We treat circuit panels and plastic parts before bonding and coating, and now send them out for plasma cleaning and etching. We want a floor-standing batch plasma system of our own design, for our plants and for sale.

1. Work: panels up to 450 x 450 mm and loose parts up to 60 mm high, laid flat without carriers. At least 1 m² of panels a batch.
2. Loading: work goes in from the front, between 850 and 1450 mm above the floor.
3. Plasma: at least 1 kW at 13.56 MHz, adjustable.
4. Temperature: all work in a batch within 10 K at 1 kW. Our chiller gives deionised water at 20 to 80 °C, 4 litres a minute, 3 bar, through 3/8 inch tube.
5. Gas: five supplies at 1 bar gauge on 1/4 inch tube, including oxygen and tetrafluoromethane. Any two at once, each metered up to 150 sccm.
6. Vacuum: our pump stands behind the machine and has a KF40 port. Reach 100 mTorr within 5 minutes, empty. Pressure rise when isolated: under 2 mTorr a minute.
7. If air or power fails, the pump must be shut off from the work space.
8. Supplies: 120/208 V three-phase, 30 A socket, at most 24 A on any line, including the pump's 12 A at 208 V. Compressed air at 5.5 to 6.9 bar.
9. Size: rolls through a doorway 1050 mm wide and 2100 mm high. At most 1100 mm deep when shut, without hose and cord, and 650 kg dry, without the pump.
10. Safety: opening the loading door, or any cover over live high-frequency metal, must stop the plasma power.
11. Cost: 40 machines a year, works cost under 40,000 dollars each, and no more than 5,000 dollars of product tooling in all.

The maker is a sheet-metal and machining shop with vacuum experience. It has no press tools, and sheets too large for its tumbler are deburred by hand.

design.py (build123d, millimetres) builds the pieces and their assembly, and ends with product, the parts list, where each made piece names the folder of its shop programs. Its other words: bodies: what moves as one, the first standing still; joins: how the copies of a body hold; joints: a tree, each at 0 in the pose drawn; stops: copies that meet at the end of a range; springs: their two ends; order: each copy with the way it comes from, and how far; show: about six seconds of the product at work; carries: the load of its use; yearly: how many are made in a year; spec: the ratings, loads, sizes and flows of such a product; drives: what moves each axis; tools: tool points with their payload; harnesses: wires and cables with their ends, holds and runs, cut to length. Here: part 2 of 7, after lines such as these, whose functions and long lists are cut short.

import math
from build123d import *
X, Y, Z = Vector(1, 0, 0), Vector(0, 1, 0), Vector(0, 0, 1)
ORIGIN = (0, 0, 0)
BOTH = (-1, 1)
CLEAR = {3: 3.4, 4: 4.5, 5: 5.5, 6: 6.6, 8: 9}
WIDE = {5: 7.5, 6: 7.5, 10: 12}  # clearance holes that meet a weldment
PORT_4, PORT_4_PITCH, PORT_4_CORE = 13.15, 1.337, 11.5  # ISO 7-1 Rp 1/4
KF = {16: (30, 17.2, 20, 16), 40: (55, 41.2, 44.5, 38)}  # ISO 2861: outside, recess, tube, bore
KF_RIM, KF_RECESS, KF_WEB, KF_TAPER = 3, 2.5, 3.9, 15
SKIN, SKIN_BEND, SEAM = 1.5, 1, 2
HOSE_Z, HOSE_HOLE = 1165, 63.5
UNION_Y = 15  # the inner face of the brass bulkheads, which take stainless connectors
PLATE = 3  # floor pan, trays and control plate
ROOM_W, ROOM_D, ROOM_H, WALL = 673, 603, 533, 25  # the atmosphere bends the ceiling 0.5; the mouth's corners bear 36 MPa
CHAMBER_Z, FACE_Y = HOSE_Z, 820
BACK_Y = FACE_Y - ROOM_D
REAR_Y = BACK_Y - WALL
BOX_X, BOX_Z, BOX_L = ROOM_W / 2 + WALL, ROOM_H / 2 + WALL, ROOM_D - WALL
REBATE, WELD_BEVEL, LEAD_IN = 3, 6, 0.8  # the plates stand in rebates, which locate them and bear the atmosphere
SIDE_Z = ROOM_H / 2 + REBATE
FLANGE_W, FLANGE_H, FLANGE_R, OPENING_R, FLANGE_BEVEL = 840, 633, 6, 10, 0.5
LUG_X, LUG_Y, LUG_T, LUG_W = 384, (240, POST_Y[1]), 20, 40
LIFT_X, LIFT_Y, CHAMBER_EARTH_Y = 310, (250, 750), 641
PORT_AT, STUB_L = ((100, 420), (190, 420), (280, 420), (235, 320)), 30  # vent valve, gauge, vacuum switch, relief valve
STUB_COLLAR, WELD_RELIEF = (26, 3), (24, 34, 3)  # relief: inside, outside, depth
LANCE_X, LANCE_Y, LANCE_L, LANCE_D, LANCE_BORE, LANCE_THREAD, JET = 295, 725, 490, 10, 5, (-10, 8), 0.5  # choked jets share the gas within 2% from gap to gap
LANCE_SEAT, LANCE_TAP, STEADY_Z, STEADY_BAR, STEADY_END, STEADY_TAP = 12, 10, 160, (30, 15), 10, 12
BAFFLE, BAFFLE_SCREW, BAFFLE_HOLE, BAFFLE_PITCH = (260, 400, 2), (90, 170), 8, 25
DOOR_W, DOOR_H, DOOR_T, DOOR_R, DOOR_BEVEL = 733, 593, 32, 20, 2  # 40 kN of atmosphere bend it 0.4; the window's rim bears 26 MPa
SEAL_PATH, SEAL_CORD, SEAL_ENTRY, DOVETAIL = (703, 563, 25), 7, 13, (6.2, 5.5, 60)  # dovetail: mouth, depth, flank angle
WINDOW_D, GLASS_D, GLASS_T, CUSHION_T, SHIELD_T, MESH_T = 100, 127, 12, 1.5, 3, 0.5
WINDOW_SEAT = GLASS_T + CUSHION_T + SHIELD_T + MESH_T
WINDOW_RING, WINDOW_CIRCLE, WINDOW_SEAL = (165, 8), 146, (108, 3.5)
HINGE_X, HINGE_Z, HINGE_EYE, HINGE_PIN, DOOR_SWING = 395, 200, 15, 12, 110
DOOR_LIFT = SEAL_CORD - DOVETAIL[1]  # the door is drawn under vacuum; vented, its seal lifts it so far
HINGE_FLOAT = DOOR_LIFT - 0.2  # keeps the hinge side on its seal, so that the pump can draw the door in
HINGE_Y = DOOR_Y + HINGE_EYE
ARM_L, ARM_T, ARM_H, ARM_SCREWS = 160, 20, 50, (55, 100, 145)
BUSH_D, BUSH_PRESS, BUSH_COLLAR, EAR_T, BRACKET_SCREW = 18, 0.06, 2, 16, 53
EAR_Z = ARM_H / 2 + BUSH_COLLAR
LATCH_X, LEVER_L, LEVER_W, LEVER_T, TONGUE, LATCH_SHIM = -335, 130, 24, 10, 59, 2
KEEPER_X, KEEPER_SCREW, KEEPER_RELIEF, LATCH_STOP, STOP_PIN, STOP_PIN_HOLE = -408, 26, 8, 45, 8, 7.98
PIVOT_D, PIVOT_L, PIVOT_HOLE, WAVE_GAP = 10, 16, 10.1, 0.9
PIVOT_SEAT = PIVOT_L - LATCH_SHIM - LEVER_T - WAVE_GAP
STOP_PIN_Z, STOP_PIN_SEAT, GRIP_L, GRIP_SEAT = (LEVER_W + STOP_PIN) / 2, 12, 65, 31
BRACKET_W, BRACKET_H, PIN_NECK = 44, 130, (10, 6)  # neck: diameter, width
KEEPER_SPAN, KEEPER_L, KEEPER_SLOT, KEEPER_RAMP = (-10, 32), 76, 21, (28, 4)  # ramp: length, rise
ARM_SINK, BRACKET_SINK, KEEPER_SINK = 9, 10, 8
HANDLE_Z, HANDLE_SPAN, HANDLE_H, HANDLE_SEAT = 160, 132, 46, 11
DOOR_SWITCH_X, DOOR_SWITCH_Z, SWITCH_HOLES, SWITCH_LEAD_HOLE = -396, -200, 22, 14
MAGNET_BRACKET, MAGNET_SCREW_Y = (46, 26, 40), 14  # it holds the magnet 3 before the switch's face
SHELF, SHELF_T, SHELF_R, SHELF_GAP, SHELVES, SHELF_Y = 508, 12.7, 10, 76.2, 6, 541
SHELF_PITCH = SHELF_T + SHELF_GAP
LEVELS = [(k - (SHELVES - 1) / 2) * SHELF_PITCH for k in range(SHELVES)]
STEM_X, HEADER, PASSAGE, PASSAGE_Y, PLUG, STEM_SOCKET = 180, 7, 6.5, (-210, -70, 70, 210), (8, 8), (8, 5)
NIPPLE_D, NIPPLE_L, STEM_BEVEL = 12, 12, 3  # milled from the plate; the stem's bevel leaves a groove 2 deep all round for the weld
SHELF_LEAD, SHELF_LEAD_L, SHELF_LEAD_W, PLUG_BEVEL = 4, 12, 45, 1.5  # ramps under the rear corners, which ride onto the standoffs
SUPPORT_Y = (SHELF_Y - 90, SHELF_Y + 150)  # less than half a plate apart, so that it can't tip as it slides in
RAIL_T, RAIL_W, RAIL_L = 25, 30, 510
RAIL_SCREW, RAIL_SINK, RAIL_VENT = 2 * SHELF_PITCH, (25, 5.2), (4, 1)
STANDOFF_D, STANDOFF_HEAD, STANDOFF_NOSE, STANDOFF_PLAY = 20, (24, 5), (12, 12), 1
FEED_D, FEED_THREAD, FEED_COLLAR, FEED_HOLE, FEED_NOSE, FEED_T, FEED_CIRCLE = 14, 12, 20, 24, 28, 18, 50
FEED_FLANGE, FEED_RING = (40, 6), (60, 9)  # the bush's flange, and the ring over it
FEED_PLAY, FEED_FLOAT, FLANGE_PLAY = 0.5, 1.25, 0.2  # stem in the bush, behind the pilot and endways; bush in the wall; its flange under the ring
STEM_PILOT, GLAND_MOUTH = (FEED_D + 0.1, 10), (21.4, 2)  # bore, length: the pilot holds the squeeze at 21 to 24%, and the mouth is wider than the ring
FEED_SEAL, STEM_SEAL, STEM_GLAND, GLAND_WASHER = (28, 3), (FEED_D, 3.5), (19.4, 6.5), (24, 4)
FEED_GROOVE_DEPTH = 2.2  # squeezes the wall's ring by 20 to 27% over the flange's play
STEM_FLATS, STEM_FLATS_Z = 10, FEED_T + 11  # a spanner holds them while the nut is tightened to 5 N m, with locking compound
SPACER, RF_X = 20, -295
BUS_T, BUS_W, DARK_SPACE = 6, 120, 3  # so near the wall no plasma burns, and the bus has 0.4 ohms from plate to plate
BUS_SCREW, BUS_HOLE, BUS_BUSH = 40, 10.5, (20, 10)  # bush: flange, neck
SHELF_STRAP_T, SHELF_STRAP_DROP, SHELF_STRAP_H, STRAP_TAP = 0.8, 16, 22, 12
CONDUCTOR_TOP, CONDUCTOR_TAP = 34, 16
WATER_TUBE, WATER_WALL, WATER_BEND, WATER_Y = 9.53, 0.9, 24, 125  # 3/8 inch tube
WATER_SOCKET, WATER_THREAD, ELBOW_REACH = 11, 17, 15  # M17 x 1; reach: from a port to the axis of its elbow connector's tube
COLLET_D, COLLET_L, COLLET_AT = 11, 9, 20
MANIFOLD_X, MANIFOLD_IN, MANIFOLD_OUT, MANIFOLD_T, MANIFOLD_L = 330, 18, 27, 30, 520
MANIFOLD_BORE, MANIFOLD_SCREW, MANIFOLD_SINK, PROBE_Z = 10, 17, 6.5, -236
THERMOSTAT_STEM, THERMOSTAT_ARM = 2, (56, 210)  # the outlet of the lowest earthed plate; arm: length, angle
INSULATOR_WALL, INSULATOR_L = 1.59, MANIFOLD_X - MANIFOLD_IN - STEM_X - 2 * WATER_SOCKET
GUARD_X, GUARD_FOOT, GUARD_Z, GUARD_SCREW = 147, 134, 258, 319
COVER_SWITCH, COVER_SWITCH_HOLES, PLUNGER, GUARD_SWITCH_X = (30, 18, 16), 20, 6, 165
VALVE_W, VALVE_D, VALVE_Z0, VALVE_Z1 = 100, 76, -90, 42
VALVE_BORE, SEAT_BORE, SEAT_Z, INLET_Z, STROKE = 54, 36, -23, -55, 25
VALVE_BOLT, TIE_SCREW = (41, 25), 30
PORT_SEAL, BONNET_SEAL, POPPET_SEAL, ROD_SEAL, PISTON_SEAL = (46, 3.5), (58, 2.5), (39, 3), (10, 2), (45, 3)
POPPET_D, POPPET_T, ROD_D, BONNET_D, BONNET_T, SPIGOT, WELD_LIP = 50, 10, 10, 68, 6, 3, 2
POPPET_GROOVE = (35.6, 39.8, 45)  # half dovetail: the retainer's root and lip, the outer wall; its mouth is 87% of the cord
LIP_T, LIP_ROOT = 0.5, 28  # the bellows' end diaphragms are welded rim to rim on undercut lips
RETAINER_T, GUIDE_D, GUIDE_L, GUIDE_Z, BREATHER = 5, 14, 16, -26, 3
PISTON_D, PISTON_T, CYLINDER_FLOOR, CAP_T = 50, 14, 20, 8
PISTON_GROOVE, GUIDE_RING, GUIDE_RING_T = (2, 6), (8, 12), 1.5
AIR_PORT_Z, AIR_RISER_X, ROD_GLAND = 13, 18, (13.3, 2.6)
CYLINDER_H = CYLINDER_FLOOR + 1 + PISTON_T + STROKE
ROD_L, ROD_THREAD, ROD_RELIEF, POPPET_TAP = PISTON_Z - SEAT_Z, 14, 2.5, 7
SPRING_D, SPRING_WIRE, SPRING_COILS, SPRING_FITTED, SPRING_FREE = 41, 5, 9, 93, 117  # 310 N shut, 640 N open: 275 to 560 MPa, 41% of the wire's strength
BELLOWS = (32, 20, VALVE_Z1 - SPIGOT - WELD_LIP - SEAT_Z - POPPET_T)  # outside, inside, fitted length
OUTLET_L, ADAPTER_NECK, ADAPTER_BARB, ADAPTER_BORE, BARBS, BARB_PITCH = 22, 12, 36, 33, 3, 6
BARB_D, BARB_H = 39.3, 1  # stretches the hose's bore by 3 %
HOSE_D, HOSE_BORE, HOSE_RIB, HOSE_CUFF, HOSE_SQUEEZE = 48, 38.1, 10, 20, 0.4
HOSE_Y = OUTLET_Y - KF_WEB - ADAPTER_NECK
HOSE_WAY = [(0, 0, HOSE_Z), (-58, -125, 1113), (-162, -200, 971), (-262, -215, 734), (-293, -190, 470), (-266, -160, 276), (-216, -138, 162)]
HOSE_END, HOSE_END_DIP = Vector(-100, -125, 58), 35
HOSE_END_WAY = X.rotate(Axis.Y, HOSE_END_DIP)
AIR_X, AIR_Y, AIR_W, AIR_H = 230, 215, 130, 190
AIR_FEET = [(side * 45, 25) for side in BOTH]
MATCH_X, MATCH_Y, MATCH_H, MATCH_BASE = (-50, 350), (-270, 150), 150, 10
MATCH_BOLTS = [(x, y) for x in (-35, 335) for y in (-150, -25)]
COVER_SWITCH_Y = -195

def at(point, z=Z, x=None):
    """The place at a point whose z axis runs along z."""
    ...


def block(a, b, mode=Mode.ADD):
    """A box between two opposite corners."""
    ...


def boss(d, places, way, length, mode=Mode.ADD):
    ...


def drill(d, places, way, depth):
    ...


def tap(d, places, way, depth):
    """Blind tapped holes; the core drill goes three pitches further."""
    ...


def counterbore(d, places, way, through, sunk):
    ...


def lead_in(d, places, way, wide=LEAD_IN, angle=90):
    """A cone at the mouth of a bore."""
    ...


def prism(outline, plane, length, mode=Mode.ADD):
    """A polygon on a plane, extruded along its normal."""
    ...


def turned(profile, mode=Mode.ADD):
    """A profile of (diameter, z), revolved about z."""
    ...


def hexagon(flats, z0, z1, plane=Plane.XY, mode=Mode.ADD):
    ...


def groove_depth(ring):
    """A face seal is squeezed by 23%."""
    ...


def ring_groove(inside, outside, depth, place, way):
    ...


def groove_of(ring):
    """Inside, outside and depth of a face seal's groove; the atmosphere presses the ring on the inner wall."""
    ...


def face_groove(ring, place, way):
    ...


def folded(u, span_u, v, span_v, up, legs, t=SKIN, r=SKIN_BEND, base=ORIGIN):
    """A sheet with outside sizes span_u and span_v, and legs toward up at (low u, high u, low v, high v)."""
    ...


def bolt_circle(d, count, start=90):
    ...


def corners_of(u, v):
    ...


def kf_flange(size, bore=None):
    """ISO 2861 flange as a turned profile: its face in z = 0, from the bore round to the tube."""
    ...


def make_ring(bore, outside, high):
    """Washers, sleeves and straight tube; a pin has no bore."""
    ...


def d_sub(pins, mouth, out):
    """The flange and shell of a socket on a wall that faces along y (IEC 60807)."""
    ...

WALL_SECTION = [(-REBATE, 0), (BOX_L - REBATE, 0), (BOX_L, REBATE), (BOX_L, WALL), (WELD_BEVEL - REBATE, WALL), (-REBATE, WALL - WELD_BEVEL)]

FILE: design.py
def deck_plate(inward):
    """Floor or ceiling, with its outer face in z = 0 and a rebate for each side wall."""
    prism([(y, inward * (WALL - depth)) for y, depth in WALL_SECTION], Plane.YZ.offset(-BOX_X), 2 * BOX_X)
    for side in BOTH:
        block((side * ROOM_W / 2, -REBATE, inward * (WALL - REBATE)), (side * BOX_X, BOX_L, inward * WALL), Mode.SUBTRACT)


def make_chamber_floor():
    """Its underside lies in z = 0."""
    lances = [(side * LANCE_X, LANCE_Y - BACK_Y) for side in BOTH]
    with BuildPart() as plate:
        deck_plate(1)
        drill(8.5, [(x, y, 0) for x, y in lances], Z, WALL)
        gas_port([(x, y, 0) for x, y in lances], Z, WALL)
        drill(LANCE_D, [(x, y, WALL) for x, y in lances], -Z, LANCE_SEAT)
        tap(6, [(RF_X, CHAMBER_EARTH_Y - BACK_Y, 0)], Z, 14)  # earth lead
    return plate.part


FEED_GROOVE = (*groove_of(FEED_SEAL)[:2], FEED_GROOVE_DEPTH)
SWITCH_REACH = COVER_SWITCH[1] / 2 + PLUNGER  # from a cover switch's screws to the cover
COVER_SWITCH_X = MATCH_X[1] + SKIN + SWITCH_REACH


def make_chamber_ceiling():
    """Its top lies in z = 0."""
    feed = Vector(RF_X, SHELF_Y - BACK_Y, 0)
    ports = [(x, y - BACK_Y, 0) for x, y in PORT_AT]
    with BuildPart() as plate:
        deck_plate(-1)
        drill(FEED_HOLE, [feed], -Z, WALL)
        lead_in(FEED_HOLE, [feed], -Z)
        ring_groove(*FEED_GROOVE, feed, -Z)
        tap(4, [feed + hole for hole in bolt_circle(FEED_CIRCLE, 3)], -Z, 12)
        tap(6, [feed + bolt for bolt in MATCH_BOLTS], -Z, 12)
        tap(4, [feed + (COVER_SWITCH_X, COVER_SWITCH_Y + side * COVER_SWITCH_HOLES / 2) for side in BOTH], -Z, 10)
        drill(KF[16][2], ports, -Z, WALL)
        for x, y, _ in ports:
            ring_groove(*WELD_RELIEF, (x, y, -WALL), Z)  # leaves a lip as thin as the stub, for the weld inside
        tap(6, [(AIR_X + x, AIR_Y + y - BACK_Y, 0) for x, y in AIR_FEET], -Z, 15)
        tap(8, [(side * LIFT_X, y - BACK_Y, 0) for side in BOTH for y in LIFT_Y], -Z, 15)  # DIN 580 eye bolts, 140 kg each
    return plate.part


def make_chamber_side():
    """Its inner face lies in x = 0."""
    with BuildPart() as plate:
        prism([(depth, y) for y, depth in WALL_SECTION], Plane.XY.offset(-SIDE_Z), 2 * SIDE_Z)
        for side in BOTH:  # bevels for the outer stitch welds
            prism([(WALL, side * SIDE_Z), (WALL - WELD_BEVEL, side * SIDE_Z), (WALL, side * (SIDE_Z - WELD_BEVEL))], Plane.XZ.offset(-BOX_L), BOX_L + REBATE, Mode.SUBTRACT)
        tap(6, [(0, y - BACK_Y, side * RAIL_SCREW) for y in SUPPORT_Y for side in BOTH], X, 12)
        tap(6, [(0, SHELF_Y - BACK_Y + y, z) for y, z in corners_of(BUS_SCREW, RAIL_SCREW)], X, 15)  # the RF bus on one wall
        tap(5, [(0, SHELF_Y - BACK_Y + side * BUS_SCREW, z) for z in LEVELS[1::2] for side in BOTH], X, STRAP_TAP)  # the ground straps on the other
    return plate.part


STEMS = [(side * STEM_X, z) for z in LEVELS for side in BOTH]
GUARD_SCREWS_Z = (-RAIL_SCREW, 0, RAIL_SCREW)


def make_chamber_back():
    """Its outer face lies in y = 0."""
    with BuildPart() as plate:
        block((-BOX_X, 0, -BOX_Z), (BOX_X, WALL - REBATE, BOX_Z))
        block((-ROOM_W / 2, 0, -ROOM_H / 2), (ROOM_W / 2, WALL, ROOM_H / 2))
        drill(KF[40][3], [(0, 0, INLET_Z)], Y, WALL)
        tap(6, [(x, 0, INLET_Z + z) for x, z in corners_of(*VALVE_BOLT)], Y, 14)
        drill(FEED_HOLE, [(x, 0, z) for x, z in STEMS], Y, WALL)
        lead_in(FEED_HOLE, [(x, 0, z) for x, z in STEMS], Y)
        for x, z in STEMS:
            ring_groove(*FEED_GROOVE, (x, 0, z), Y)
        tap(4, [(x + u, 0, z + v) for x, z in STEMS for u, v in bolt_circle(FEED_CIRCLE, 3)], Y, 12)
        tap(6, [(x, 0, z) for x, z in corners_of(MANIFOLD_X + MANIFOLD_SCREW, RAIL_SCREW)], Y, 16)
        tap(4, [(side * GUARD_FOOT, 0, z) for side in BOTH for z in GUARD_SCREWS_Z], Y, 10)
        tap(4, [(x + hole, 0, GUARD_Z + SWITCH_REACH) for x, hole in corners_of(GUARD_SWITCH_X, COVER_SWITCH_HOLES / 2)], Y, 10)
        tap(6, [(x, WALL, z) for x, z in corners_of(*BAFFLE_SCREW)], -Y, 15)
    return plate.part


def make_chamber_flange():
    """Its seal face lies in y = 0, and is faced after welding."""
    with BuildPart() as plate:
        with BuildSketch(Plane.XZ):
            RectangleRounded(FLANGE_W, FLANGE_H, FLANGE_R)
            RectangleRounded(ROOM_W, ROOM_H, OPENING_R, mode=Mode.SUBTRACT)
        extrude(amount=WALL)
        back, front = plate.faces().filter_by(Axis.Y).sort_by(SortBy.AREA)[-2:].sort_by(Axis.Y)
        chamfer([*front.edges(), *back.outer_wire().edges()], FLANGE_BEVEL)  # the rim, and the mouth where hands load the shelves
        tap(8, [(HINGE_X, 0, hinge + screw) for hinge, screw in corners_of(HINGE_Z, BRACKET_SCREW)], -Y, 16)
        tap(6, [(KEEPER_X, 0, side * KEEPER_SCREW) for side in BOTH], -Y, 14)
        tap(4, [(DOOR_SWITCH_X, 0, DOOR_SWITCH_Z + side * SWITCH_HOLES / 2) for side in BOTH], -Y, 10)
        drill(SWITCH_LEAD_HOLE, [(DOOR_SWITCH_X, 0, DOOR_SWITCH_Z)], -Y, WALL)
    return plate.part


def make_chamber_lug():
    """Bevelled, so that the weld underneath lies flush on the rail."""
    root = BOX_X - LUG_X
    with BuildPart() as lug:
        block((root, -LUG_W / 2, 0), (root + LUG_W, LUG_W / 2, LUG_T))
        chamfer(lug.edges().filter_by(Axis.Y).sort_by_distance((root, 0, 0))[0], WELD_BEVEL)
        drill(WIDE[10], [ORIGIN], Z, LUG_T)
    return lug.part


def make_gauge_stub():
    """KF16. It hangs on its collar, passes through the ceiling and is welded on the vacuum side."""
    _, _, tube, bore = KF[16]
    (collar, high), end = STUB_COLLAR, -STUB_L - WALL
    with BuildPart() as stub:
        turned([*kf_flange(16), (tube, high + (collar - tube) / 2 - STUB_L), (collar, high - STUB_L), (collar, -STUB_L), (tube - 0.05, -STUB_L),
                (tube - 0.05, end + 0.5), (tube - 1, end), (bore, end)])
    return stub.part


def make_baffle():
    """Spreads the pump's draught over all gaps."""
    with BuildPart() as baffle:
        with BuildSketch():
            RectangleRounded(*BAFFLE[:2], 15)
            with Locations(*corners_of(*BAFFLE_SCREW)):
                Circle(CLEAR[6] / 2, mode=Mode.SUBTRACT)
            with GridLocations(BAFFLE_PITCH, SHELF_PITCH, 5, SHELVES - 1):
                Circle(BAFFLE_HOLE / 2, mode=Mode.SUBTRACT)
        extrude(amount=BAFFLE[2])
    return baffle.part


def make_spacer():
    with BuildPart() as spacer:
        add(make_ring(CLEAR[6], 12, SPACER))
        drill(2, [(0, 0, SPACER / 2)], X, 6)  # vent
    return spacer.part


def make_gas_lance():
    """Screws into the floor, where a nut locks it with its jets toward the shelves; one jet for each gap."""
    with BuildPart() as lance:
        turned([(LANCE_BORE, LANCE_THREAD[0]), (LANCE_D - 2, LANCE_THREAD[0]), (LANCE_D, LANCE_THREAD[0] + 1), (LANCE_D, LANCE_L), (LANCE_BORE, LANCE_L)])
        drill(6, [(0, 0, LANCE_L)], -Z, LANCE_TAP)
        drill(JET, [(0, 0, ROOM_H / 2 + z + SHELF_PITCH / 2) for z in LEVELS[:-1]], X, LANCE_D / 2)
    return lance.part


STEADY_SCREW = ((ROOM_W - RAIL_T) / 2 - LANCE_X, SUPPORT_Y[1] + RAIL_W / 2 - LANCE_Y + STEADY_BAR[0])  # from the lance to the seat of its head


def make_lance_steady():
    """Holds the lance's top to the front shelf rail; about the lance."""
    (x, face), (deep, high) = STEADY_SCREW, STEADY_BAR
    with BuildPart() as steady:
        block((-STEADY_END, face - deep, -high / 2), (x + STEADY_END, face, high / 2))
        drill(LANCE_D + 0.2, [(0, 0, high / 2)], -Z, high)
        drill(CLEAR[6], [(x, face, 0)], -Y, deep)
        drill(4, [(0, face, 0)], -Y, face)
    return steady.part


# ---- Electrode stack

def make_electrode():
    """Two headers from nipples on the rear edge, joined by four gun-drilled passages."""
    half, low = SHELF / 2, -SHELF_T / 2
    mouths = [(side * STEM_X, -half - NIPPLE_L, 0) for side in BOTH]
    with BuildPart() as plate:
        with BuildSketch():
            RectangleRounded(SHELF, SHELF, SHELF_R)
        extrude(amount=SHELF_T / 2, both=True)
        boss(NIPPLE_D, mouths, Y, NIPPLE_L)
        for x in (-half, half - SHELF_LEAD_W):
            prism([(-half, low), (SHELF_LEAD_L - half, low), (-half, low + SHELF_LEAD)], Plane.YZ.offset(x), SHELF_LEAD_W, Mode.SUBTRACT)
        drill(HEADER, mouths, Y, NIPPLE_L + half + PASSAGE_Y[-1] + 6)
        drill(STEM_SOCKET[0], mouths, Y, STEM_SOCKET[1])
        drill(PASSAGE, [(half, y, 0) for y in PASSAGE_Y], -X, half + STEM_X + 6)
        drill(PLUG[0], [(half, y, 0) for y in PASSAGE_Y], -X, PLUG[1])
        lead_in(PLUG[0], [(half, y, 0) for y in PASSAGE_Y], -X, PLUG_BEVEL)
        for side in BOTH:
            tap(5, [(side * half, y * BUS_SCREW, 0) for y in BOTH], X * -side, STRAP_TAP)
    return plate.part


def make_passage_plug():
    """The chamfer at z = 0 takes the weld."""
    d, length = PLUG[0] - 0.05, PLUG[1]
    with BuildPart() as plug:
        turned([(0, 0), (d - 2 * PLUG_BEVEL, 0), (d, PLUG_BEVEL), (d, length - 0.4), (d - 0.8, length), (0, length)])
    return plug.part


STEM_ROOT, STEM_TIP = REAR_Y - (SHELF_Y - SHELF / 2 - NIPPLE_L), REAR_Y - WATER_Y - WATER_SOCKET
STEM_THREAD = (FEED_T + 3, FEED_T + 18)  # M12 x 1; it runs out under the washer
COLLET_GROOVE = (STEM_TIP - 14, STEM_TIP - 12, WATER_TUBE - 0.5)  # from, to, root
FEED_INSIDE = -WALL - 10
COLLAR_Z = FEED_INSIDE - FEED_PLAY
SEAL_LAND_END = [(FEED_D, FEED_T - 0.5), (FEED_D - 0.2, FEED_T), (FEED_THREAD, FEED_T)]  # the shoulder on which the nut locks the washer


def stem_flats():
    """On the thread's end, beyond the nut, so that no torque reaches what lies inside the wall."""
    for side in BOTH:
        block((side * STEM_FLATS / 2, -FEED_THREAD, STEM_FLATS_Z), (side * FEED_THREAD, FEED_THREAD, STEM_TIP), Mode.SUBTRACT)


def make_coolant_stem():
    """Butt-welded to a plate's nipple, with its spigot as the backing; z = 0 is the wall's outer face."""
    spigot, end, (low, high, root) = STEM_SOCKET[0] - 0.05, STEM_ROOT - STEM_SOCKET[1] + 1, COLLET_GROOVE
    with BuildPart() as stem:
        turned([(PASSAGE, end), (spigot - 0.4, end), (spigot, end + 0.5), (spigot, STEM_ROOT), (NIPPLE_D, STEM_ROOT + STEM_BEVEL), (NIPPLE_D, COLLAR_Z - 12),
                (FEED_COLLAR, COLLAR_Z - 8), (FEED_COLLAR, COLLAR_Z), (FEED_D, COLLAR_Z), *SEAL_LAND_END, (FEED_THREAD, STEM_THREAD[1] - 1),
                (WATER_TUBE, STEM_THREAD[1] + 1), (WATER_TUBE, low), (root, low), (root, high), (WATER_TUBE, high),
                (WATER_TUBE, STEM_TIP - 1), (WATER_TUBE - 1, STEM_TIP), (PASSAGE, STEM_TIP)])
        stem_flats()
    return stem.part


def make_rf_conductor():
    """Takes the bus below and the coil's lug above; z = 0 is the wall's outer face."""
    with BuildPart() as conductor:
        turned([(0, -WALL - SPACER), (FEED_COLLAR, -WALL - SPACER), (FEED_COLLAR, COLLAR_Z), (FEED_D, COLLAR_Z), *SEAL_LAND_END,
                (FEED_THREAD, CONDUCTOR_TOP - 0.5), (FEED_THREAD - 1, CONDUCTOR_TOP), (0, CONDUCTOR_TOP)])
        stem_flats()
        tap(6, [(0, 0, -WALL - SPACER)], Z, CONDUCTOR_TAP)
        tap(6, [(0, 0, CONDUCTOR_TOP)], -Z, CONDUCTOR_TAP)
    return conductor.part


def make_feedthrough_bush():
    """Its pilot centres it on the stem. Its counterbore squeezes the stem's O-ring radially, so that no clamping load passes through the PTFE."""
    bore, shank, (rim, thick) = FEED_D + 2 * FEED_PLAY, FEED_HOLE - 2 * FEED_FLOAT, FEED_FLANGE
    (gland, deep), (mouth, lead), (pilot, land) = STEM_GLAND, GLAND_MOUTH, STEM_PILOT
    floor = FEED_T - deep
    with BuildPart() as bush:
        turned([(bore, FEED_INSIDE + 3), (bore + 2, FEED_INSIDE), (shank - 1, FEED_INSIDE), (shank, FEED_INSIDE + 0.5), (shank, 0), (rim, 0), (rim, thick),
                (FEED_NOSE, thick), (FEED_NOSE, FEED_T), (mouth, FEED_T), (gland, FEED_T - lead), (gland, floor),
                (pilot, floor), (pilot, floor - land), (bore, floor - land - lead)])
    return bush.part


def make_bush_ring():
    """Screwed down metal to metal, it holds the bush's flange on its O-ring and lets it slide."""
    (outside, high), recess, deep, bore = FEED_RING, FEED_FLANGE[0] + 2 * FEED_FLOAT, FEED_FLANGE[1] + FLANGE_PLAY, FEED_NOSE + 4
    with BuildPart() as ring:
        turned([(recess, 0), (outside, 0), (outside, high - 0.5), (outside - 1, high), (bore, high), (bore, deep), (recess, deep)])
        drill(CLEAR[4], [(x, y, 0) for x, y in bolt_circle(FEED_CIRCLE, 3)], Z, high)
    return ring.part


def make_stem_washer():
    """Shuts the O-ring's groove, and holds the stem against the atmosphere."""
    d, high = GLAND_WASHER
    with BuildPart() as washer:
        turned([(FEED_THREAD + 0.2, 0), (d, 0), (d, high - 1), (d - 2, high), (FEED_THREAD + 0.2, high)])
    return washer.part


def make_thermostat_arm():
    """Takes the place of one stem washer, and leads that plate's heat to the cut-out."""
    (d, high), reach = GLAND_WASHER, THERMOSTAT_ARM[0]
    with BuildPart() as arm:
        with BuildSketch():
            with Locations((reach / 2, 0)):
                SlotCenterToCenter(reach, d)
            Circle(FEED_THREAD / 2 + 0.1, mode=Mode.SUBTRACT)
            with Locations((reach, 0)):
                Circle(2, mode=Mode.SUBTRACT)
        extrude(amount=high)
    return arm.part


STANDOFF_LEVELS = [z - (SHELF_T + STANDOFF_NOSE[0]) / 2 for z in LEVELS]


def make_shelf_rail():
    """Its back lies on the side wall, in x = 0, and shuts the standoffs' heads in. It is set level with the feedthroughs in its wide holes."""
    seats = [(0, 0, z) for z in STANDOFF_LEVELS]
    with BuildPart() as rail:
        block((-RAIL_T, -RAIL_W / 2, -RAIL_L / 2), (0, RAIL_W / 2, RAIL_L / 2))
        drill(STANDOFF_D, seats, -X, RAIL_T)
        drill(RAIL_SINK[0], seats, -X, RAIL_SINK[1])
        drill(WIDE[6], [(0, 0, side * RAIL_SCREW) for side in BOTH], -X, RAIL_T)
        for side in BOTH:  # for a lance's steady, on either wall
            tap(6, [(-RAIL_T / 2, side * RAIL_W / 2, STEADY_Z)], Y * -side, STEADY_TAP)
        block((-RAIL_VENT[1], -RAIL_VENT[0] / 2, -RAIL_L / 2), (0, RAIL_VENT[0] / 2, RAIL_L / 2), Mode.SUBTRACT)  # vents the counterbores
    return rail.part


STANDOFF_L, STANDOFF_SHANK = (ROOM_W - SHELF) / 2 - STANDOFF_PLAY, STANDOFF_D - 0.05


def make_shelf_standoff():
    """The plate lies on its nose and is guided by its shoulder, with room to grow when hot."""
    (head, high), (nose, reach), d = STANDOFF_HEAD, STANDOFF_NOSE, STANDOFF_SHANK
    with BuildPart() as standoff:
        turned([(0, 0), (head - 1, 0), (head, 0.5), (head, high), (d, high), (d, STANDOFF_L - 0.5), (d - 1, STANDOFF_L), (nose + 1, STANDOFF_L),
                (nose, STANDOFF_L + 0.5), (nose, STANDOFF_L + reach - 1), (nose - 2, STANDOFF_L + reach), (0, STANDOFF_L + reach)])
    return standoff.part


BUS_X, BUS_TOP = ROOM_W / 2 - DARK_SPACE, ROOM_H / 2 - SPACER


def make_bus_bar():
    """Feeds every other plate. Its back lies in x = 0, close to the wall that carries the return."""
    with BuildPart() as bus:
        folded(Y, (-BUS_W / 2, BUS_W / 2), Z, (LEVELS[0] - SHELF_STRAP_DROP, BUS_TOP), X, (0, 0, 0, BUS_X + RF_X + 14), BUS_T, 8)
        drill(5, [(0, side * BUS_SCREW, z) for z in LEVELS[::2] for side in BOTH], X, BUS_T)
        drill(BUS_HOLE, [(0, y, z) for y, z in corners_of(BUS_SCREW, RAIL_SCREW)], X, BUS_T)
        drill(WIDE[6], [(RF_X + BUS_X, 0, BUS_TOP)], -Z, BUS_T)
    return bus.part


def make_bus_bush():
    """Its neck passes through the bus into the spacer behind."""
    rim, neck = BUS_BUSH
    with BuildPart() as bush:
        turned([(CLEAR[6], -BUS_T - 2), (neck, -BUS_T - 2), (neck, 0), (rim, 0), (rim, DARK_SPACE), (CLEAR[6], DARK_SPACE)])
    return bush.part


LIVE_SPAN, GROUND_SPAN = BUS_X - BUS_T - SHELF / 2, (ROOM_W - SHELF) / 2


def shelf_strap(span):
    """A wide, thin channel whose legs give as the plate grows. x = 0 lies on the plate's edge, z = 0 under the web."""
    with BuildPart() as strap:
        folded(X, (0, span), Y, (-BUS_W / 2, BUS_W / 2), Z, (SHELF_STRAP_H, SHELF_STRAP_H, 0, 0), SHELF_STRAP_T)
        drill(CLEAR[5], [(0, side * BUS_SCREW, SHELF_STRAP_DROP) for side in BOTH], X, span)
    return strap.part


def make_live_strap():
    return shelf_strap(LIVE_SPAN)


def make_ground_strap():
    return shelf_strap(GROUND_SPAN)


# ---- Chamber door

def seal_path():
    with BuildSketch(Plane.XZ) as outline:
        RectangleRounded(*SEAL_PATH)
    return outline.sketch.face().outer_wire()

def make_chamber_door():
    """Its seal face lies in y = 0. No tapped hole reaches the vacuum."""
    mouth, deep, flank = DOVETAIL
    root = mouth + 2 * deep / math.tan(math.radians(flank))
    with BuildPart() as door:
        with BuildSketch(Plane.XZ):
            RectangleRounded(DOOR_W, DOOR_H, DOOR_R)
        extrude(amount=-DOOR_T)
        chamfer(door.edges().group_by(Axis.Y)[-1], DOOR_BEVEL)
        with BuildSketch(Plane.XY.shift_origin((SEAL_PATH[0] / 2, 0, 0))):
            Polygon((-mouth / 2, 0), (mouth / 2, 0), (root / 2, deep), (-root / 2, deep), align=None)
        sweep(path=seal_path(), mode=Mode.SUBTRACT)
        drill(SEAL_ENTRY, [(0, 0, -SEAL_PATH[1] / 2)], Y, deep)  # the dovetail cutter's way in, and the groove's vent
        drill(WINDOW_D, [ORIGIN], Y, DOOR_T)
        drill(GLASS_D + 1, [(0, DOOR_T, 0)], -Y, WINDOW_SEAT)
        face_groove(WINDOW_SEAL, (0, DOOR_T - WINDOW_SEAT, 0), -Y)
        tap(5, [(x, DOOR_T, z) for x, z in bolt_circle(WINDOW_CIRCLE, 6)], -Y, 14)
        tap(8, [(HINGE_X - x, DOOR_T, side * HINGE_Z) for side in BOTH for x in ARM_SCREWS], -Y, 16)
        tap(8, [(LATCH_X, DOOR_T, z) for z in (HANDLE_Z - HANDLE_SPAN / 2, HANDLE_Z + HANDLE_SPAN / 2)], -Y, 16)
        tap(8, [(LATCH_X, DOOR_T, 0)], -Y, 18)
        drill(PIVOT_D, [(LATCH_X, DOOR_T, 0)], -Y, PIVOT_SEAT)  # pilots the pivot's shoulder, and sets the wave washer's height
        drill(STOP_PIN_HOLE, [(LATCH_X + LATCH_STOP, DOOR_T, STOP_PIN_Z)], -Y, STOP_PIN_SEAT)  # reamed for the stop pin
        tap(4, [(-DOOR_W / 2, MAGNET_SCREW_Y, DOOR_SWITCH_Z + side * SWITCH_HOLES / 2) for side in BOTH], X, 10)
        tap(10, [(0, 18, DOOR_H / 2)], -Z, 18)  # lifting eye
    return door.part


def make_door_seal():
    with BuildPart() as seal:
        with BuildSketch(Plane.XY.shift_origin((SEAL_PATH[0] / 2, 0, 0))):
            Circle(SEAL_CORD / 2)
        sweep(path=seal_path())
    return seal.part


def make_window():
    return make_ring(0, GLASS_D, GLASS_T)


def make_window_cushion():
    return make_ring(WINDOW_D + 4, GLASS_D, CUSHION_T)


def make_window_shield():
    """Polycarbonate stops the plasma's ultraviolet, and keeps knocks off the glass."""
    return make_ring(0, GLASS_D, SHIELD_T)


def make_window_screen():
    """Keeps the RF in."""
    with BuildPart() as screen:
        with BuildSketch():
            Circle(GLASS_D / 2)
            holes = [hole for hole in HexLocations(3.5, 17, 17).local_locations if hole.position.length < WINDOW_D / 2 - 3]
            with Locations(*holes):
                Circle(3, mode=Mode.SUBTRACT)
        extrude(amount=MESH_T)
    return screen.part


def make_window_ring():
    d, high = WINDOW_RING
    with BuildPart() as ring:
        turned([(WINDOW_D, 0), (d, 0), (d, high - 1), (d - 2, high), (WINDOW_D + 6, high), (WINDOW_D, high - 3)])
        drill(CLEAR[5], [(x, y, 0) for x, y in bolt_circle(WINDOW_CIRCLE, 6)], Z, high)
    return ring.part


HINGE_WEB = HINGE_EYE + 1  # from the pin to the bracket's web, on which the arm's heel stops


def make_hinge_arm():
    """About its pin. The heel's flat meets the bracket when the door is wide open."""
    heel = [Vector(HINGE_WEB, v).rotate(Axis.Z, DOOR_SWING - 90) for v in (2, 14)]
    top = ARM_T - HINGE_EYE
    with BuildPart() as arm:
        with BuildSketch() as outline:
            with BuildLine():
                eye = CenterArc(ORIGIN, HINGE_EYE, -90, 95)
                Polyline(eye @ 1, *heel, (-8, heel[1].Y), (-32, top), (-ARM_L, top), (-ARM_L, -HINGE_EYE), eye @ 0)
            make_face()
            for corner, radius in (((-32, top), 20), ((-8, heel[1].Y), 12), ((-ARM_L, top), 5)):
                fillet(outline.vertices().sort_by_distance(corner)[0], radius)
            Circle(BUSH_D / 2, mode=Mode.SUBTRACT)
        extrude(amount=ARM_H / 2, both=True)
        for side in BOTH:
            lead_in(BUSH_D, [(0, 0, side * ARM_H / 2)], Z * -side)
        counterbore(8, [(-x, top, 0) for x in ARM_SCREWS], -Y, ARM_T, ARM_SINK)
    return arm.part


def make_hinge_bracket():
    """About its pin."""
    foot, x, z = FACE_Y - HINGE_Y, BRACKET_W / 2, BRACKET_H / 2
    with BuildPart() as bracket:
        block((-x, foot, -z), (x, -HINGE_WEB, z))
        with BuildSketch():
            Circle(HINGE_EYE)
            Rectangle(2 * HINGE_EYE, HINGE_WEB, align=(Align.CENTER, Align.MAX))
        extrude(amount=EAR_Z + EAR_T, both=True)
        block((-x, -HINGE_WEB, -EAR_Z), (x, HINGE_EYE, EAR_Z + 0.3), Mode.SUBTRACT)
        drill(HINGE_PIN, [(0, 0, -z)], Z, BRACKET_H)
        lead_in(HINGE_PIN, [(0, 0, EAR_Z + EAR_T)], -Z)
        drill(5, [(0, 0, EAR_Z + EAR_T / 2)], X, HINGE_EYE)
        counterbore(8, [(0, -HINGE_WEB, side * BRACKET_SCREW) for side in BOTH], -Y, -foot, BRACKET_SINK)
    return bracket.part


def make_hinge_bush():
    """The bore is a slot, so that the door can float on its seal and seat flat."""
    with BuildPart() as bush:
        turned([(0, -18), (BUSH_D - 1, -18), (BUSH_D + BUSH_PRESS, -17), (BUSH_D + BUSH_PRESS, 0), (26, 0), (26, BUSH_COLLAR), (0, BUSH_COLLAR)])
        with BuildSketch(Plane.XY.offset(BUSH_COLLAR)):
            with Locations((0, -HINGE_FLOAT / 2)):
                SlotCenterToCenter(HINGE_FLOAT, HINGE_PIN, rotation=90)
        extrude(amount=-20, mode=Mode.SUBTRACT)
    return bush.part


def make_hinge_pin():
    """The set screw bears in its groove."""
    d, length, (neck, wide) = HINGE_PIN - 0.06, 2 * (EAR_Z + EAR_T), PIN_NECK
    low, high = (-EAR_T - wide) / 2, (wide - EAR_T) / 2
    with BuildPart() as pin:
        turned([(0, -length), (d - 2, -length), (d, 2 - length), (d, low), (neck, low), (neck, high), (d, high), (d, 0), (18, 0), (18, 3), (16, 4), (0, 4)])
    return pin.part


def make_latch_lever():
    """About its pivot: the tongue points along +x, the arm down -y."""
    with BuildPart() as lever:
        with BuildSketch() as outline:
            with Locations((0, -LEVER_L / 2)):
                SlotCenterToCenter(LEVER_L, LEVER_W, rotation=90)
            Rectangle(TONGUE, LEVER_W, align=(Align.MIN, Align.CENTER))
            fillet(outline.vertices().group_by(Axis.X)[-1], 4)
            fillet(outline.vertices().sort_by_distance((LEVER_W / 2, -LEVER_W / 2, 0))[0], 8)
        extrude(amount=LEVER_T)
        drill(PIVOT_HOLE, [ORIGIN], Z, LEVER_T)
        drill(8, [(0, -LEVER_L, 0)], Z, LEVER_T)
    return lever.part


def make_latch_grip():
    with BuildPart() as grip:
        turned([(CLEAR[8], 0), (20, 0), (26, GRIP_L - 15), (26, GRIP_L - 3), (20, GRIP_L), (15, GRIP_L), (15, GRIP_SEAT), (CLEAR[8], GRIP_SEAT)])
    return grip.part


def make_latch_pivot():
    """ISO 7379."""
    with BuildPart() as screw:
        turned([(0, -13), (8, -13), (8, 0), (PIVOT_D, 0), (PIVOT_D, PIVOT_L), (16, PIVOT_L), (16, PIVOT_L + 6), (14, PIVOT_L + 7), (0, PIVOT_L + 7)])
        hexagon(5, PIVOT_L + 3, PIVOT_L + 7, mode=Mode.SUBTRACT)
    return screw.part


KEEPER_LIP = DOOR_LIFT + DOOR_T + LATCH_SHIM + LEVER_T
KEEPER_H = KEEPER_LIP + 12


def make_latch_keeper():
    """The tongue runs up a ramp under its lip, and stops at the slot's end. It holds the door on the seal, which only the vacuum squeezes."""
    (back, nose), half, (ramp, rise) = KEEPER_SPAN, KEEPER_L / 2, KEEPER_RAMP
    slot = [(DOOR_T - 2, -half), (KEEPER_LIP + rise, -half), (KEEPER_LIP, ramp - half), (KEEPER_LIP, LEVER_W / 2), (DOOR_T - 2, LEVER_W / 2)]
    with BuildPart() as keeper:
        block((back, 0, -half), (nose, KEEPER_H, half))
        with BuildSketch(Plane.YZ.offset(nose - KEEPER_SLOT)) as opening:
            Polygon(*slot, align=None)
            with Locations(*slot[-2:]):
                Circle(KEEPER_RELIEF / 2)  # corner reliefs
            fillet(opening.vertices().filter_by_position(Axis.Y, 0, LEVER_W), 1)
        extrude(amount=KEEPER_SLOT, mode=Mode.SUBTRACT)
        counterbore(6, [(0, KEEPER_H, side * KEEPER_SCREW) for side in BOTH], -Y, KEEPER_H, KEEPER_SINK)
    return keeper.part


def make_pull_handle():
    half = HANDLE_SPAN / 2
    with BuildPart() as handle:
        prism([(-half - 12, 0), (-half + 12, 0), (-half + 16, 32), (half - 16, 32), (half - 12, 0), (half + 12, 0), (half + 8, HANDLE_H), (-half - 8, HANDLE_H)], Plane.YZ.offset(-13), 26)
        fillet(handle.edges().filter_by(Axis.X).filter_by_position(Axis.Z, 30, 50), 12)
        counterbore(8, [(0, side * half, HANDLE_H) for side in BOTH], -Z, HANDLE_H, HANDLE_H - HANDLE_SEAT)
    return handle.part


SWITCH_T, SWITCH_SEAT = 13, 8


def make_door_switch():
    """A coded magnetic switch and its magnet have the same case."""
    with BuildPart() as switch:
        with BuildSketch():
            RectangleRounded(26, 36, 2)
        extrude(amount=SWITCH_T)
        holes = [(0, side * SWITCH_HOLES / 2, SWITCH_T) for side in BOTH]
        drill(CLEAR[4], holes, -Z, SWITCH_T)
        drill(11, holes, -Z, SWITCH_T - SWITCH_SEAT)
    return switch.part


def make_magnet_bracket():
    """On the door's edge, x = 0, flush with its front, y = 0."""
    reach, leg, high = MAGNET_BRACKET
    with BuildPart() as bracket:
        folded(X, (-reach, 0), Z, (-high / 2, high / 2), -Y, (0, leg, 0, 0), PLATE, PLATE)
        drill(CLEAR[4], [(DOOR_SWITCH_X + DOOR_W / 2, 0, side * SWITCH_HOLES / 2) for side in BOTH], -Y, PLATE)
        drill(CLEAR[4], [(0, MAGNET_SCREW_Y - DOOR_T, side * SWITCH_HOLES / 2) for side in BOTH], -X, PLATE)
    return bracket.part


# ---- Isolation valve and pump line

def make_valve_body():
    """About the point where the poppet's axis crosses the outlet's."""
    half = VALVE_D / 2
    with BuildPart() as body:
        block((-VALVE_W / 2, -half, VALVE_Z0), (VALVE_W / 2, half, VALVE_Z1))
        drill(VALVE_BORE, [(0, 0, SEAT_Z)], Z, VALVE_Z1 - SEAT_Z)
        lead_in(VALVE_BORE, [(0, 0, VALVE_Z1)], -Z)
        drill(SEAT_BORE, [(0, 0, SEAT_Z)], -Z, SEAT_Z - INLET_Z)
        drill(KF[40][3], [(0, half, INLET_Z)], -Y, half + 20)
        drill(KF[40][3], [ORIGIN], -Y, half)
        drill(KF[40][2], [(0, -half, 0)], Y, SPIGOT)
        face_groove(PORT_SEAL, (0, half, INLET_Z), -Y)
        face_groove(BONNET_SEAL, (0, 0, VALVE_Z1), -Z)
        counterbore(6, [(x, -half, INLET_Z + z) for x, z in corners_of(*VALVE_BOLT)], Y, VALVE_D, 8)
        tap(5, [(x, y, VALVE_Z1) for x, y in corners_of(TIE_SCREW, TIE_SCREW)], -Z, 14)
    return body.part


def make_outlet_stub():
    _, _, tube, bore = KF[40]
    end = -OUTLET_L - SPIGOT
    with BuildPart() as stub:
        turned([*kf_flange(40), (tube, 2 - OUTLET_L), (tube - 0.1, -OUTLET_L), (tube - 0.1, end + 0.5), (tube - 1.1, end), (bore, end)])
    return stub.part


def make_poppet():
    """The spring squeezes its seal by 16% against the atmosphere, and its rim limits that to 23%. The bellows' lower end is welded to the lip on its back."""
    rod, recess, deep = ROD_D - 0.04, POPPET_GROOVE[2], groove_depth(POPPET_SEAL)
    back = POPPET_T - WELD_LIP
    with BuildPart() as poppet:
        turned([(0, deep), (recess, deep), (recess, 0), (POPPET_D, 0), (POPPET_D, back - 2), (POPPET_D - 4, back),
                (LIP_ROOT, back), (LIP_ROOT, POPPET_T - LIP_T), (BELLOWS[0], POPPET_T - LIP_T), (BELLOWS[0], POPPET_T),
                (rod, POPPET_T), (rod, ROD_L - 1), (rod - 0.7, ROD_L), (6.4, ROD_L), (6.4, ROD_L + ROD_RELIEF), (8, ROD_L + ROD_RELIEF),
                (8, ROD_L + ROD_THREAD - 1), (6, ROD_L + ROD_THREAD), (0, ROD_L + ROD_THREAD)])
        tap(4, [(0, 0, deep)], Z, POPPET_TAP)
    return poppet.part


def make_seal_retainer():
    """Its flared rim keeps the O-ring in the poppet when the valve lifts; z = 0 lies on the poppet."""
    (root, lip, _), deep = POPPET_GROOVE, groove_depth(POPPET_SEAL)
    with BuildPart() as retainer:
        turned([(CLEAR[4], 0), (root, 0), (lip, deep - 0.3), (lip, deep - 0.1), (SEAT_BORE - 3, deep - 0.1), (SEAT_BORE - 9, RETAINER_T), (CLEAR[4], RETAINER_T)])
    return retainer.part


def make_bellows():
    return make_ring(BELLOWS[1], BELLOWS[0], BELLOWS[2])


def make_bonnet():
    """Closes the body, takes the bellows' upper end and holds the stem's guide."""
    lip, spigot, rim, shoulder = -SPIGOT - WELD_LIP, VALVE_BORE - 0.1, BONNET_D - 0.1, GUIDE_Z + GUIDE_L
    with BuildPart() as bonnet:
        turned([(GUIDE_D, GUIDE_Z + 1), (GUIDE_D + 0.6, GUIDE_Z), (17, GUIDE_Z), (18, GUIDE_Z + 1), (18, lip), (BELLOWS[0], lip),
                (BELLOWS[0], lip + LIP_T), (LIP_ROOT, lip + LIP_T), (LIP_ROOT, -SPIGOT),
                (spigot - 1, -SPIGOT), (spigot, 0.5 - SPIGOT), (spigot, 0), (rim, 0), (rim, BONNET_T - 0.5), (rim - 1, BONNET_T),
                (ROD_D + 1, BONNET_T), (ROD_D + 1, shoulder), (GUIDE_D, shoulder)])
        drill(BREATHER, [(0, 0, z) for z in (BONNET_T / 2, (lip + shoulder) / 2)], -X, BONNET_D / 2)  # the bellows breathes past the guide
    return bonnet.part


def make_valve_cylinder():
    half = VALVE_D / 2
    with BuildPart() as cylinder:
        with BuildSketch():
            RectangleRounded(VALVE_D, VALVE_D - 2, 6)
        extrude(amount=CYLINDER_H)
        drill(BONNET_D, [ORIGIN], Z, BONNET_T)
        drill(ROD_D + 0.5, [ORIGIN], Z, CYLINDER_FLOOR)
        drill(ROD_GLAND[0], [(0, 0, BONNET_T)], Z, ROD_GLAND[1])
        drill(PISTON_D, [(0, 0, CYLINDER_FLOOR)], Z, CYLINDER_H)
        lead_in(PISTON_D, [(0, 0, CYLINDER_H)], -Z, 1, 60)
        drill(5, [(half, 0, AIR_PORT_Z)], -X, 6)
        drill(4.2, [(half, 0, AIR_PORT_Z)], -X, half - AIR_RISER_X + 3)
        drill(3, [(AIR_RISER_X, 0, AIR_PORT_Z)], Z, CYLINDER_FLOOR)
        drill(BREATHER, [(-half, 0, BONNET_T / 2)], X, 6)
        drill(CLEAR[5], [(x, y, 0) for x, y in corners_of(TIE_SCREW, TIE_SCREW)], Z, CYLINDER_H)
    return cylinder.part


def make_piston():
    """Runs on a PTFE ring above its seal; the boss centres the spring."""
    d = PISTON_D - 0.4
    grooves = [point for (low, high), root in ((PISTON_GROOVE, PISTON_SEAL[0]), (GUIDE_RING, PISTON_D - 2 * GUIDE_RING_T))
               for point in ((d, low), (root, low), (root, high), (d, high))]
    with BuildPart() as piston:
        turned([(0, 0), (d - 1, 0), (d, 0.5), *grooves, (d, PISTON_T), (29, PISTON_T), (29, 25), (27, 26), (0, 26)])
        tap(8, [ORIGIN], Z, ROD_THREAD + 2)
        drill(4, [(side * 9.5, 0, 26) for side in BOTH], -Z, 5)  # for a pin spanner
    return piston.part


def make_piston_guide_ring():
    with BuildPart() as ring:
        add(make_ring(PISTON_D - 2 * GUIDE_RING_T, PISTON_D - 0.06, GUIDE_RING[1] - GUIDE_RING[0]))
        block((0, -1, 0), (PISTON_D, 1, PISTON_T), Mode.SUBTRACT)
    return ring.part


def make_spring_cap():
    """Its underside stops the piston."""
    pocket = SPRING_FITTED - STROKE
    with BuildPart() as cap:
        with BuildSketch():
            RectangleRounded(VALVE_D, VALVE_D - 2, 6)
        extrude(amount=CAP_T)
        boss(52, [ORIGIN], Z, pocket + 6)
        drill(SPRING_D + 3, [ORIGIN], Z, pocket)
        drill(4, [ORIGIN], Z, pocket + 6)  # breather
        drill(CLEAR[5], [(x, y, 0) for x, y in corners_of(TIE_SCREW, TIE_SCREW)], Z, CAP_T)
    return cap.part


def make_valve_spring():
    return make_ring(SPRING_D - 2 * SPRING_WIRE, SPRING_D, SPRING_FITTED)


def make_centring_ring(size):
    """ISO 2861, about its middle."""
    lip, web = KF[size][1] - 0.2, KF_WEB / 2
    with BuildPart() as ring:
        turned([(lip - 2, -web - 2), (lip, -web - 2), (lip, -web), (lip + 2, -web), (lip + 1, 0), (lip + 2, web), (lip, web), (lip, web + 2), (lip - 2, web + 2)])
    return ring.part


def make_kf_clamp(size, side):
    """One jaw of an ISO 2861 hinged clamp, shut: 1 carries the wing nut, and each has half of the hinge."""
    outside, _, tube, _ = KF[size]
    slope, half = math.tan(math.radians(KF_TAPER)), KF_RIM + KF_WEB / 2
    bore, root, rim = tube + 3, outside + 4, outside + 14
    mouth, bottom = half + (outside - bore) / 2 * slope, half - (root - outside) / 2 * slope
    with BuildPart() as jaw:
        turned([(bore, -8), (rim, -8), (rim, 8), (bore, 8), (bore, mouth), (root, bottom), (root, -bottom), (bore, -mouth)])
        block((rim / 2 - 3, -9, -7), (rim / 2 + 13, 9, 7))
        block((-rim, 0, -8), (rim, -side * rim, 8), Mode.SUBTRACT)
        drill(12, [(-rim / 2 - 3, 0, 0)], Z * -side, 8)
        boss(12, [(-rim / 2 - 3, 0, 0)], Z * side, 8)
        if side > 0:
            boss(10, [(rim / 2 + 7, 9, 0)], Y, 14)
            prism([(17, -4), (33, -13), (37, -9), (27, 0), (37, 9), (33, 13), (17, 4)], Plane.YZ.offset(rim / 2 + 5.5), 3)
    return jaw.part


def make_hose_adapter():
    """KF40 to 1 1/2 inch hose; the clip sits on the land behind the barbs."""
    end, root, crest = -ADAPTER_NECK - ADAPTER_BARB, BARB_D - 2 * BARB_H, BARB_D
    barbs = [point for k in range(BARBS, 0, -1) for z in [end + k * BARB_PITCH] for point in ((root, z), (crest, z - BARB_H), (crest, z - 2 * BARB_H))]
    with BuildPart() as adapter:
        turned([*kf_flange(40, ADAPTER_BORE), (KF[40][2], -ADAPTER_NECK), (crest, -ADAPTER_NECK), (crest, end + BARBS * BARB_PITCH + 2), *barbs,
                (root, end), (ADAPTER_BORE, end)])
    return adapter.part


HOSE_START = Vector(0, HOSE_Y, HOSE_Z)
HOSE_TIP = HOSE_END - HOSE_END_WAY * ADAPTER_NECK


def make_vacuum_hose():
    """Wire-reinforced hose as it hangs, about its inner end."""
    way = [Vector(point) - HOSE_START for point in (*HOSE_WAY, HOSE_TIP - HOSE_END_WAY * (ADAPTER_BARB + 4))]
    with BuildLine() as centre:
        Line(ORIGIN, way[0])
        Spline(*way, tangents=(-Y, HOSE_END_WAY), tangent_scalars=(1, 1))
        Line(way[-1], HOSE_TIP - HOSE_START)
    path = centre.wire()
    ribs = int((path.length - 2 * HOSE_CUFF) / HOSE_RIB)
    stations = [(0, HOSE_D)]
    for k in range(ribs + 1):
        valley = path.length - HOSE_CUFF - (ribs - k) * HOSE_RIB
        stations += [(valley - 2, HOSE_D), (valley, HOSE_D - 2), (valley + 2, HOSE_D)]
    stations.append((path.length, HOSE_D))
    planes, across = [], X
    for along, _ in stations:
        heading = path.tangent_at(along / path.length)
        across = (across - heading * across.dot(heading)).normalized()
        planes.append(Plane(path.position_at(along / path.length), across, heading))
    outside = [Wire.make_circle(d / 2, plane) for plane, (_, d) in zip(planes, stations)]
    inside = [Wire.make_circle(HOSE_BORE / 2, plane) for plane in (planes[0], *planes[2::6], planes[-1])]
    walls = [Face.make_surface_from_curves(a.edge(), b.edge()) for rings in (outside, inside) for a, b in zip(rings, rings[1:])]
    with BuildPart() as hose:
        add(Solid(Shell([*walls, *(Face(outside[end], [inside[end]]) for end in (0, -1))])), clean=False)
    return hose.part


def make_hose_clamp():
    """Drawn tight."""
    bore = HOSE_D - HOSE_SQUEEZE
    with BuildPart() as clamp:
        turned([(bore, -7), (bore + 1.6, -7), (bore + 1.6, 7), (bore, 7)])
        boss(11, [(-10, HOSE_D / 2 + 5.8, 0)], X, 20)
        hexagon(8, 10, 16, Plane(at((0, HOSE_D / 2 + 5.8, 0), X)))
    return clamp.part


def kf16_foot():
    """The flange and neck of an instrument that stands on a KF16 port; its face lies in z = 0."""
    turned([*[(d, -z) for d, z in kf_flange(16)], (KF[16][2], 30), (0, 30), (0, 26), (KF[16][3], 26)])


GAUGE_SOCKET = (0, 26, 60)


def make_pirani_gauge():
    with BuildPart() as gauge:
        kf16_foot()
        boss(32, [(0, 0, 28)], Z, 20)
        with BuildSketch(Plane.XY.offset(48)):
            RectangleRounded(56, 40, 6)
        extrude(amount=62)
        d_sub(9, GAUGE_SOCKET, Y)
    return gauge.part


VACUUM_GLAND = (0, 26, 58)


def make_vacuum_switch():
    with BuildPart() as switch:
        kf16_foot()
        turned([(0, 28), (44, 28), (44, 42), (34, 46), (34, 82), (12, 82), (12, 92), (0, 92)])
        boss(12, [VACUUM_GLAND], -Y, 12)
    return switch.part


def make_relief_valve():
    """Lets the vent gas go before it can put more than 400 N on the latch."""
    with BuildPart() as valve:
        kf16_foot()
        turned([(0, 28), (28, 28), (28, 56), (24, 60), (0, 60)])
        for way in (X, Y):
            drill(6, [Z * 42 - way * 14], way, 28)
    return valve.part


VENT_INLET, VENT_GLAND = (0, -34, 42), (0, 50, 78)


def make_vent_valve():
    with BuildPart() as valve:
        kf16_foot()
        block((-18, -18, 28), (18, 18, 56))
        boss(34, [(0, 0, 56)], Z, 42)
        block((-14, 12, 64), (14, 40, 92))
        boss(13, [VENT_INLET], Y, 17)
        boss(12, [VENT_GLAND], -Y, 10)
    return valve.part


# ---- Coolant

def make_water_union():
    """Bulkhead for 3/8 inch tube outside, with a pipe thread inside; z = 0 is the panel's outer face."""
    with BuildPart() as union:
        turned([(0, -SKIN), (WATER_THREAD, -SKIN), (WATER_THREAD, 22), (14, 25), (0, 25)])
        hexagon(22, -UNION_Y, -SKIN)
        drill(7.1, [(0, 0, -UNION_Y)], Z, 40)
        drill(WATER_TUBE, [(0, 0, 25)], -Z, 18)
        lead_in(WATER_TUBE, [(0, 0, 25)], -Z)
        drill(PORT_4, [(0, 0, -UNION_Y)], Z, 12)
    return union.part


def make_water_connector():
    """R 1/4 to 3/8 inch tube, with its nut."""
    with BuildPart() as connector:
        boss(PORT_4, [(0, 0, -10)], Z, 30)
        hexagon(16, 1, 7)
        hexagon(17.5, 15, 29)
        drill(7, [(0, 0, -10)], Z, 39)
        drill(WATER_TUBE, [(0, 0, WATER_SOCKET)], Z, 20)
    return connector.part


def make_elbow_connector():
    """R 1/4 to 3/8 inch tube, which leaves along +y, with its nut."""
    leg = Plane(at((0, 0, ELBOW_REACH), Y))
    with BuildPart() as connector:
        boss(PORT_4, [(0, 0, -10)], Z, 20)
        with Locations(leg):
            Box(14, 14, 14)
        boss(PORT_4, [leg.origin], Y, 20)
        hexagon(17.5, 15, 29, leg)
        drill(7, [(0, 0, -10)], Z, ELBOW_REACH + 14)
        drill(7.1, [leg.origin - Y * 4], Y, 20)
        drill(WATER_TUBE, [leg.origin + Y * WATER_SOCKET], Y, 20)
    return connector.part


def make_water_elbow():
    """Push-in union elbow for 3/8 inch tube, legs along +z and +x. Each has an O-ring behind its collet."""
    with BuildPart() as elbow:
        Box(15, 15, 15)
        for way in (Z, X):
            boss(12.5, [ORIGIN], way, 9)
            boss(17, [way * 9], way, 17)
        for way, bore in ((Z, 7), (X, 6.5)):
            drill(bore, [way * -4], way, 20)
            drill(WATER_TUBE, [way * WATER_SOCKET], way, 20)
            drill(COLLET_D, [way * COLLET_AT], way, COLLET_L)
    return elbow.part


def make_elbow_collet():
    """Four springy jaws, which let go when the collar is pressed."""
    bore = WATER_TUBE - 0.06
    with BuildPart() as collet:
        turned([(bore, 0), (COLLET_D, 0), (COLLET_D, COLLET_L - 0.8), (15, COLLET_L - 0.8), (15, COLLET_L), (bore, COLLET_L)])
        with Locations(Rot(Z=45), Rot(Z=135)):
            Box(2 * COLLET_D, 1, 2 * COLLET_L - 3, mode=Mode.SUBTRACT)
    return collet.part


def make_insulating_tube():
    return make_ring(WATER_TUBE - 2 * INSULATOR_WALL, WATER_TUBE, INSULATOR_L)
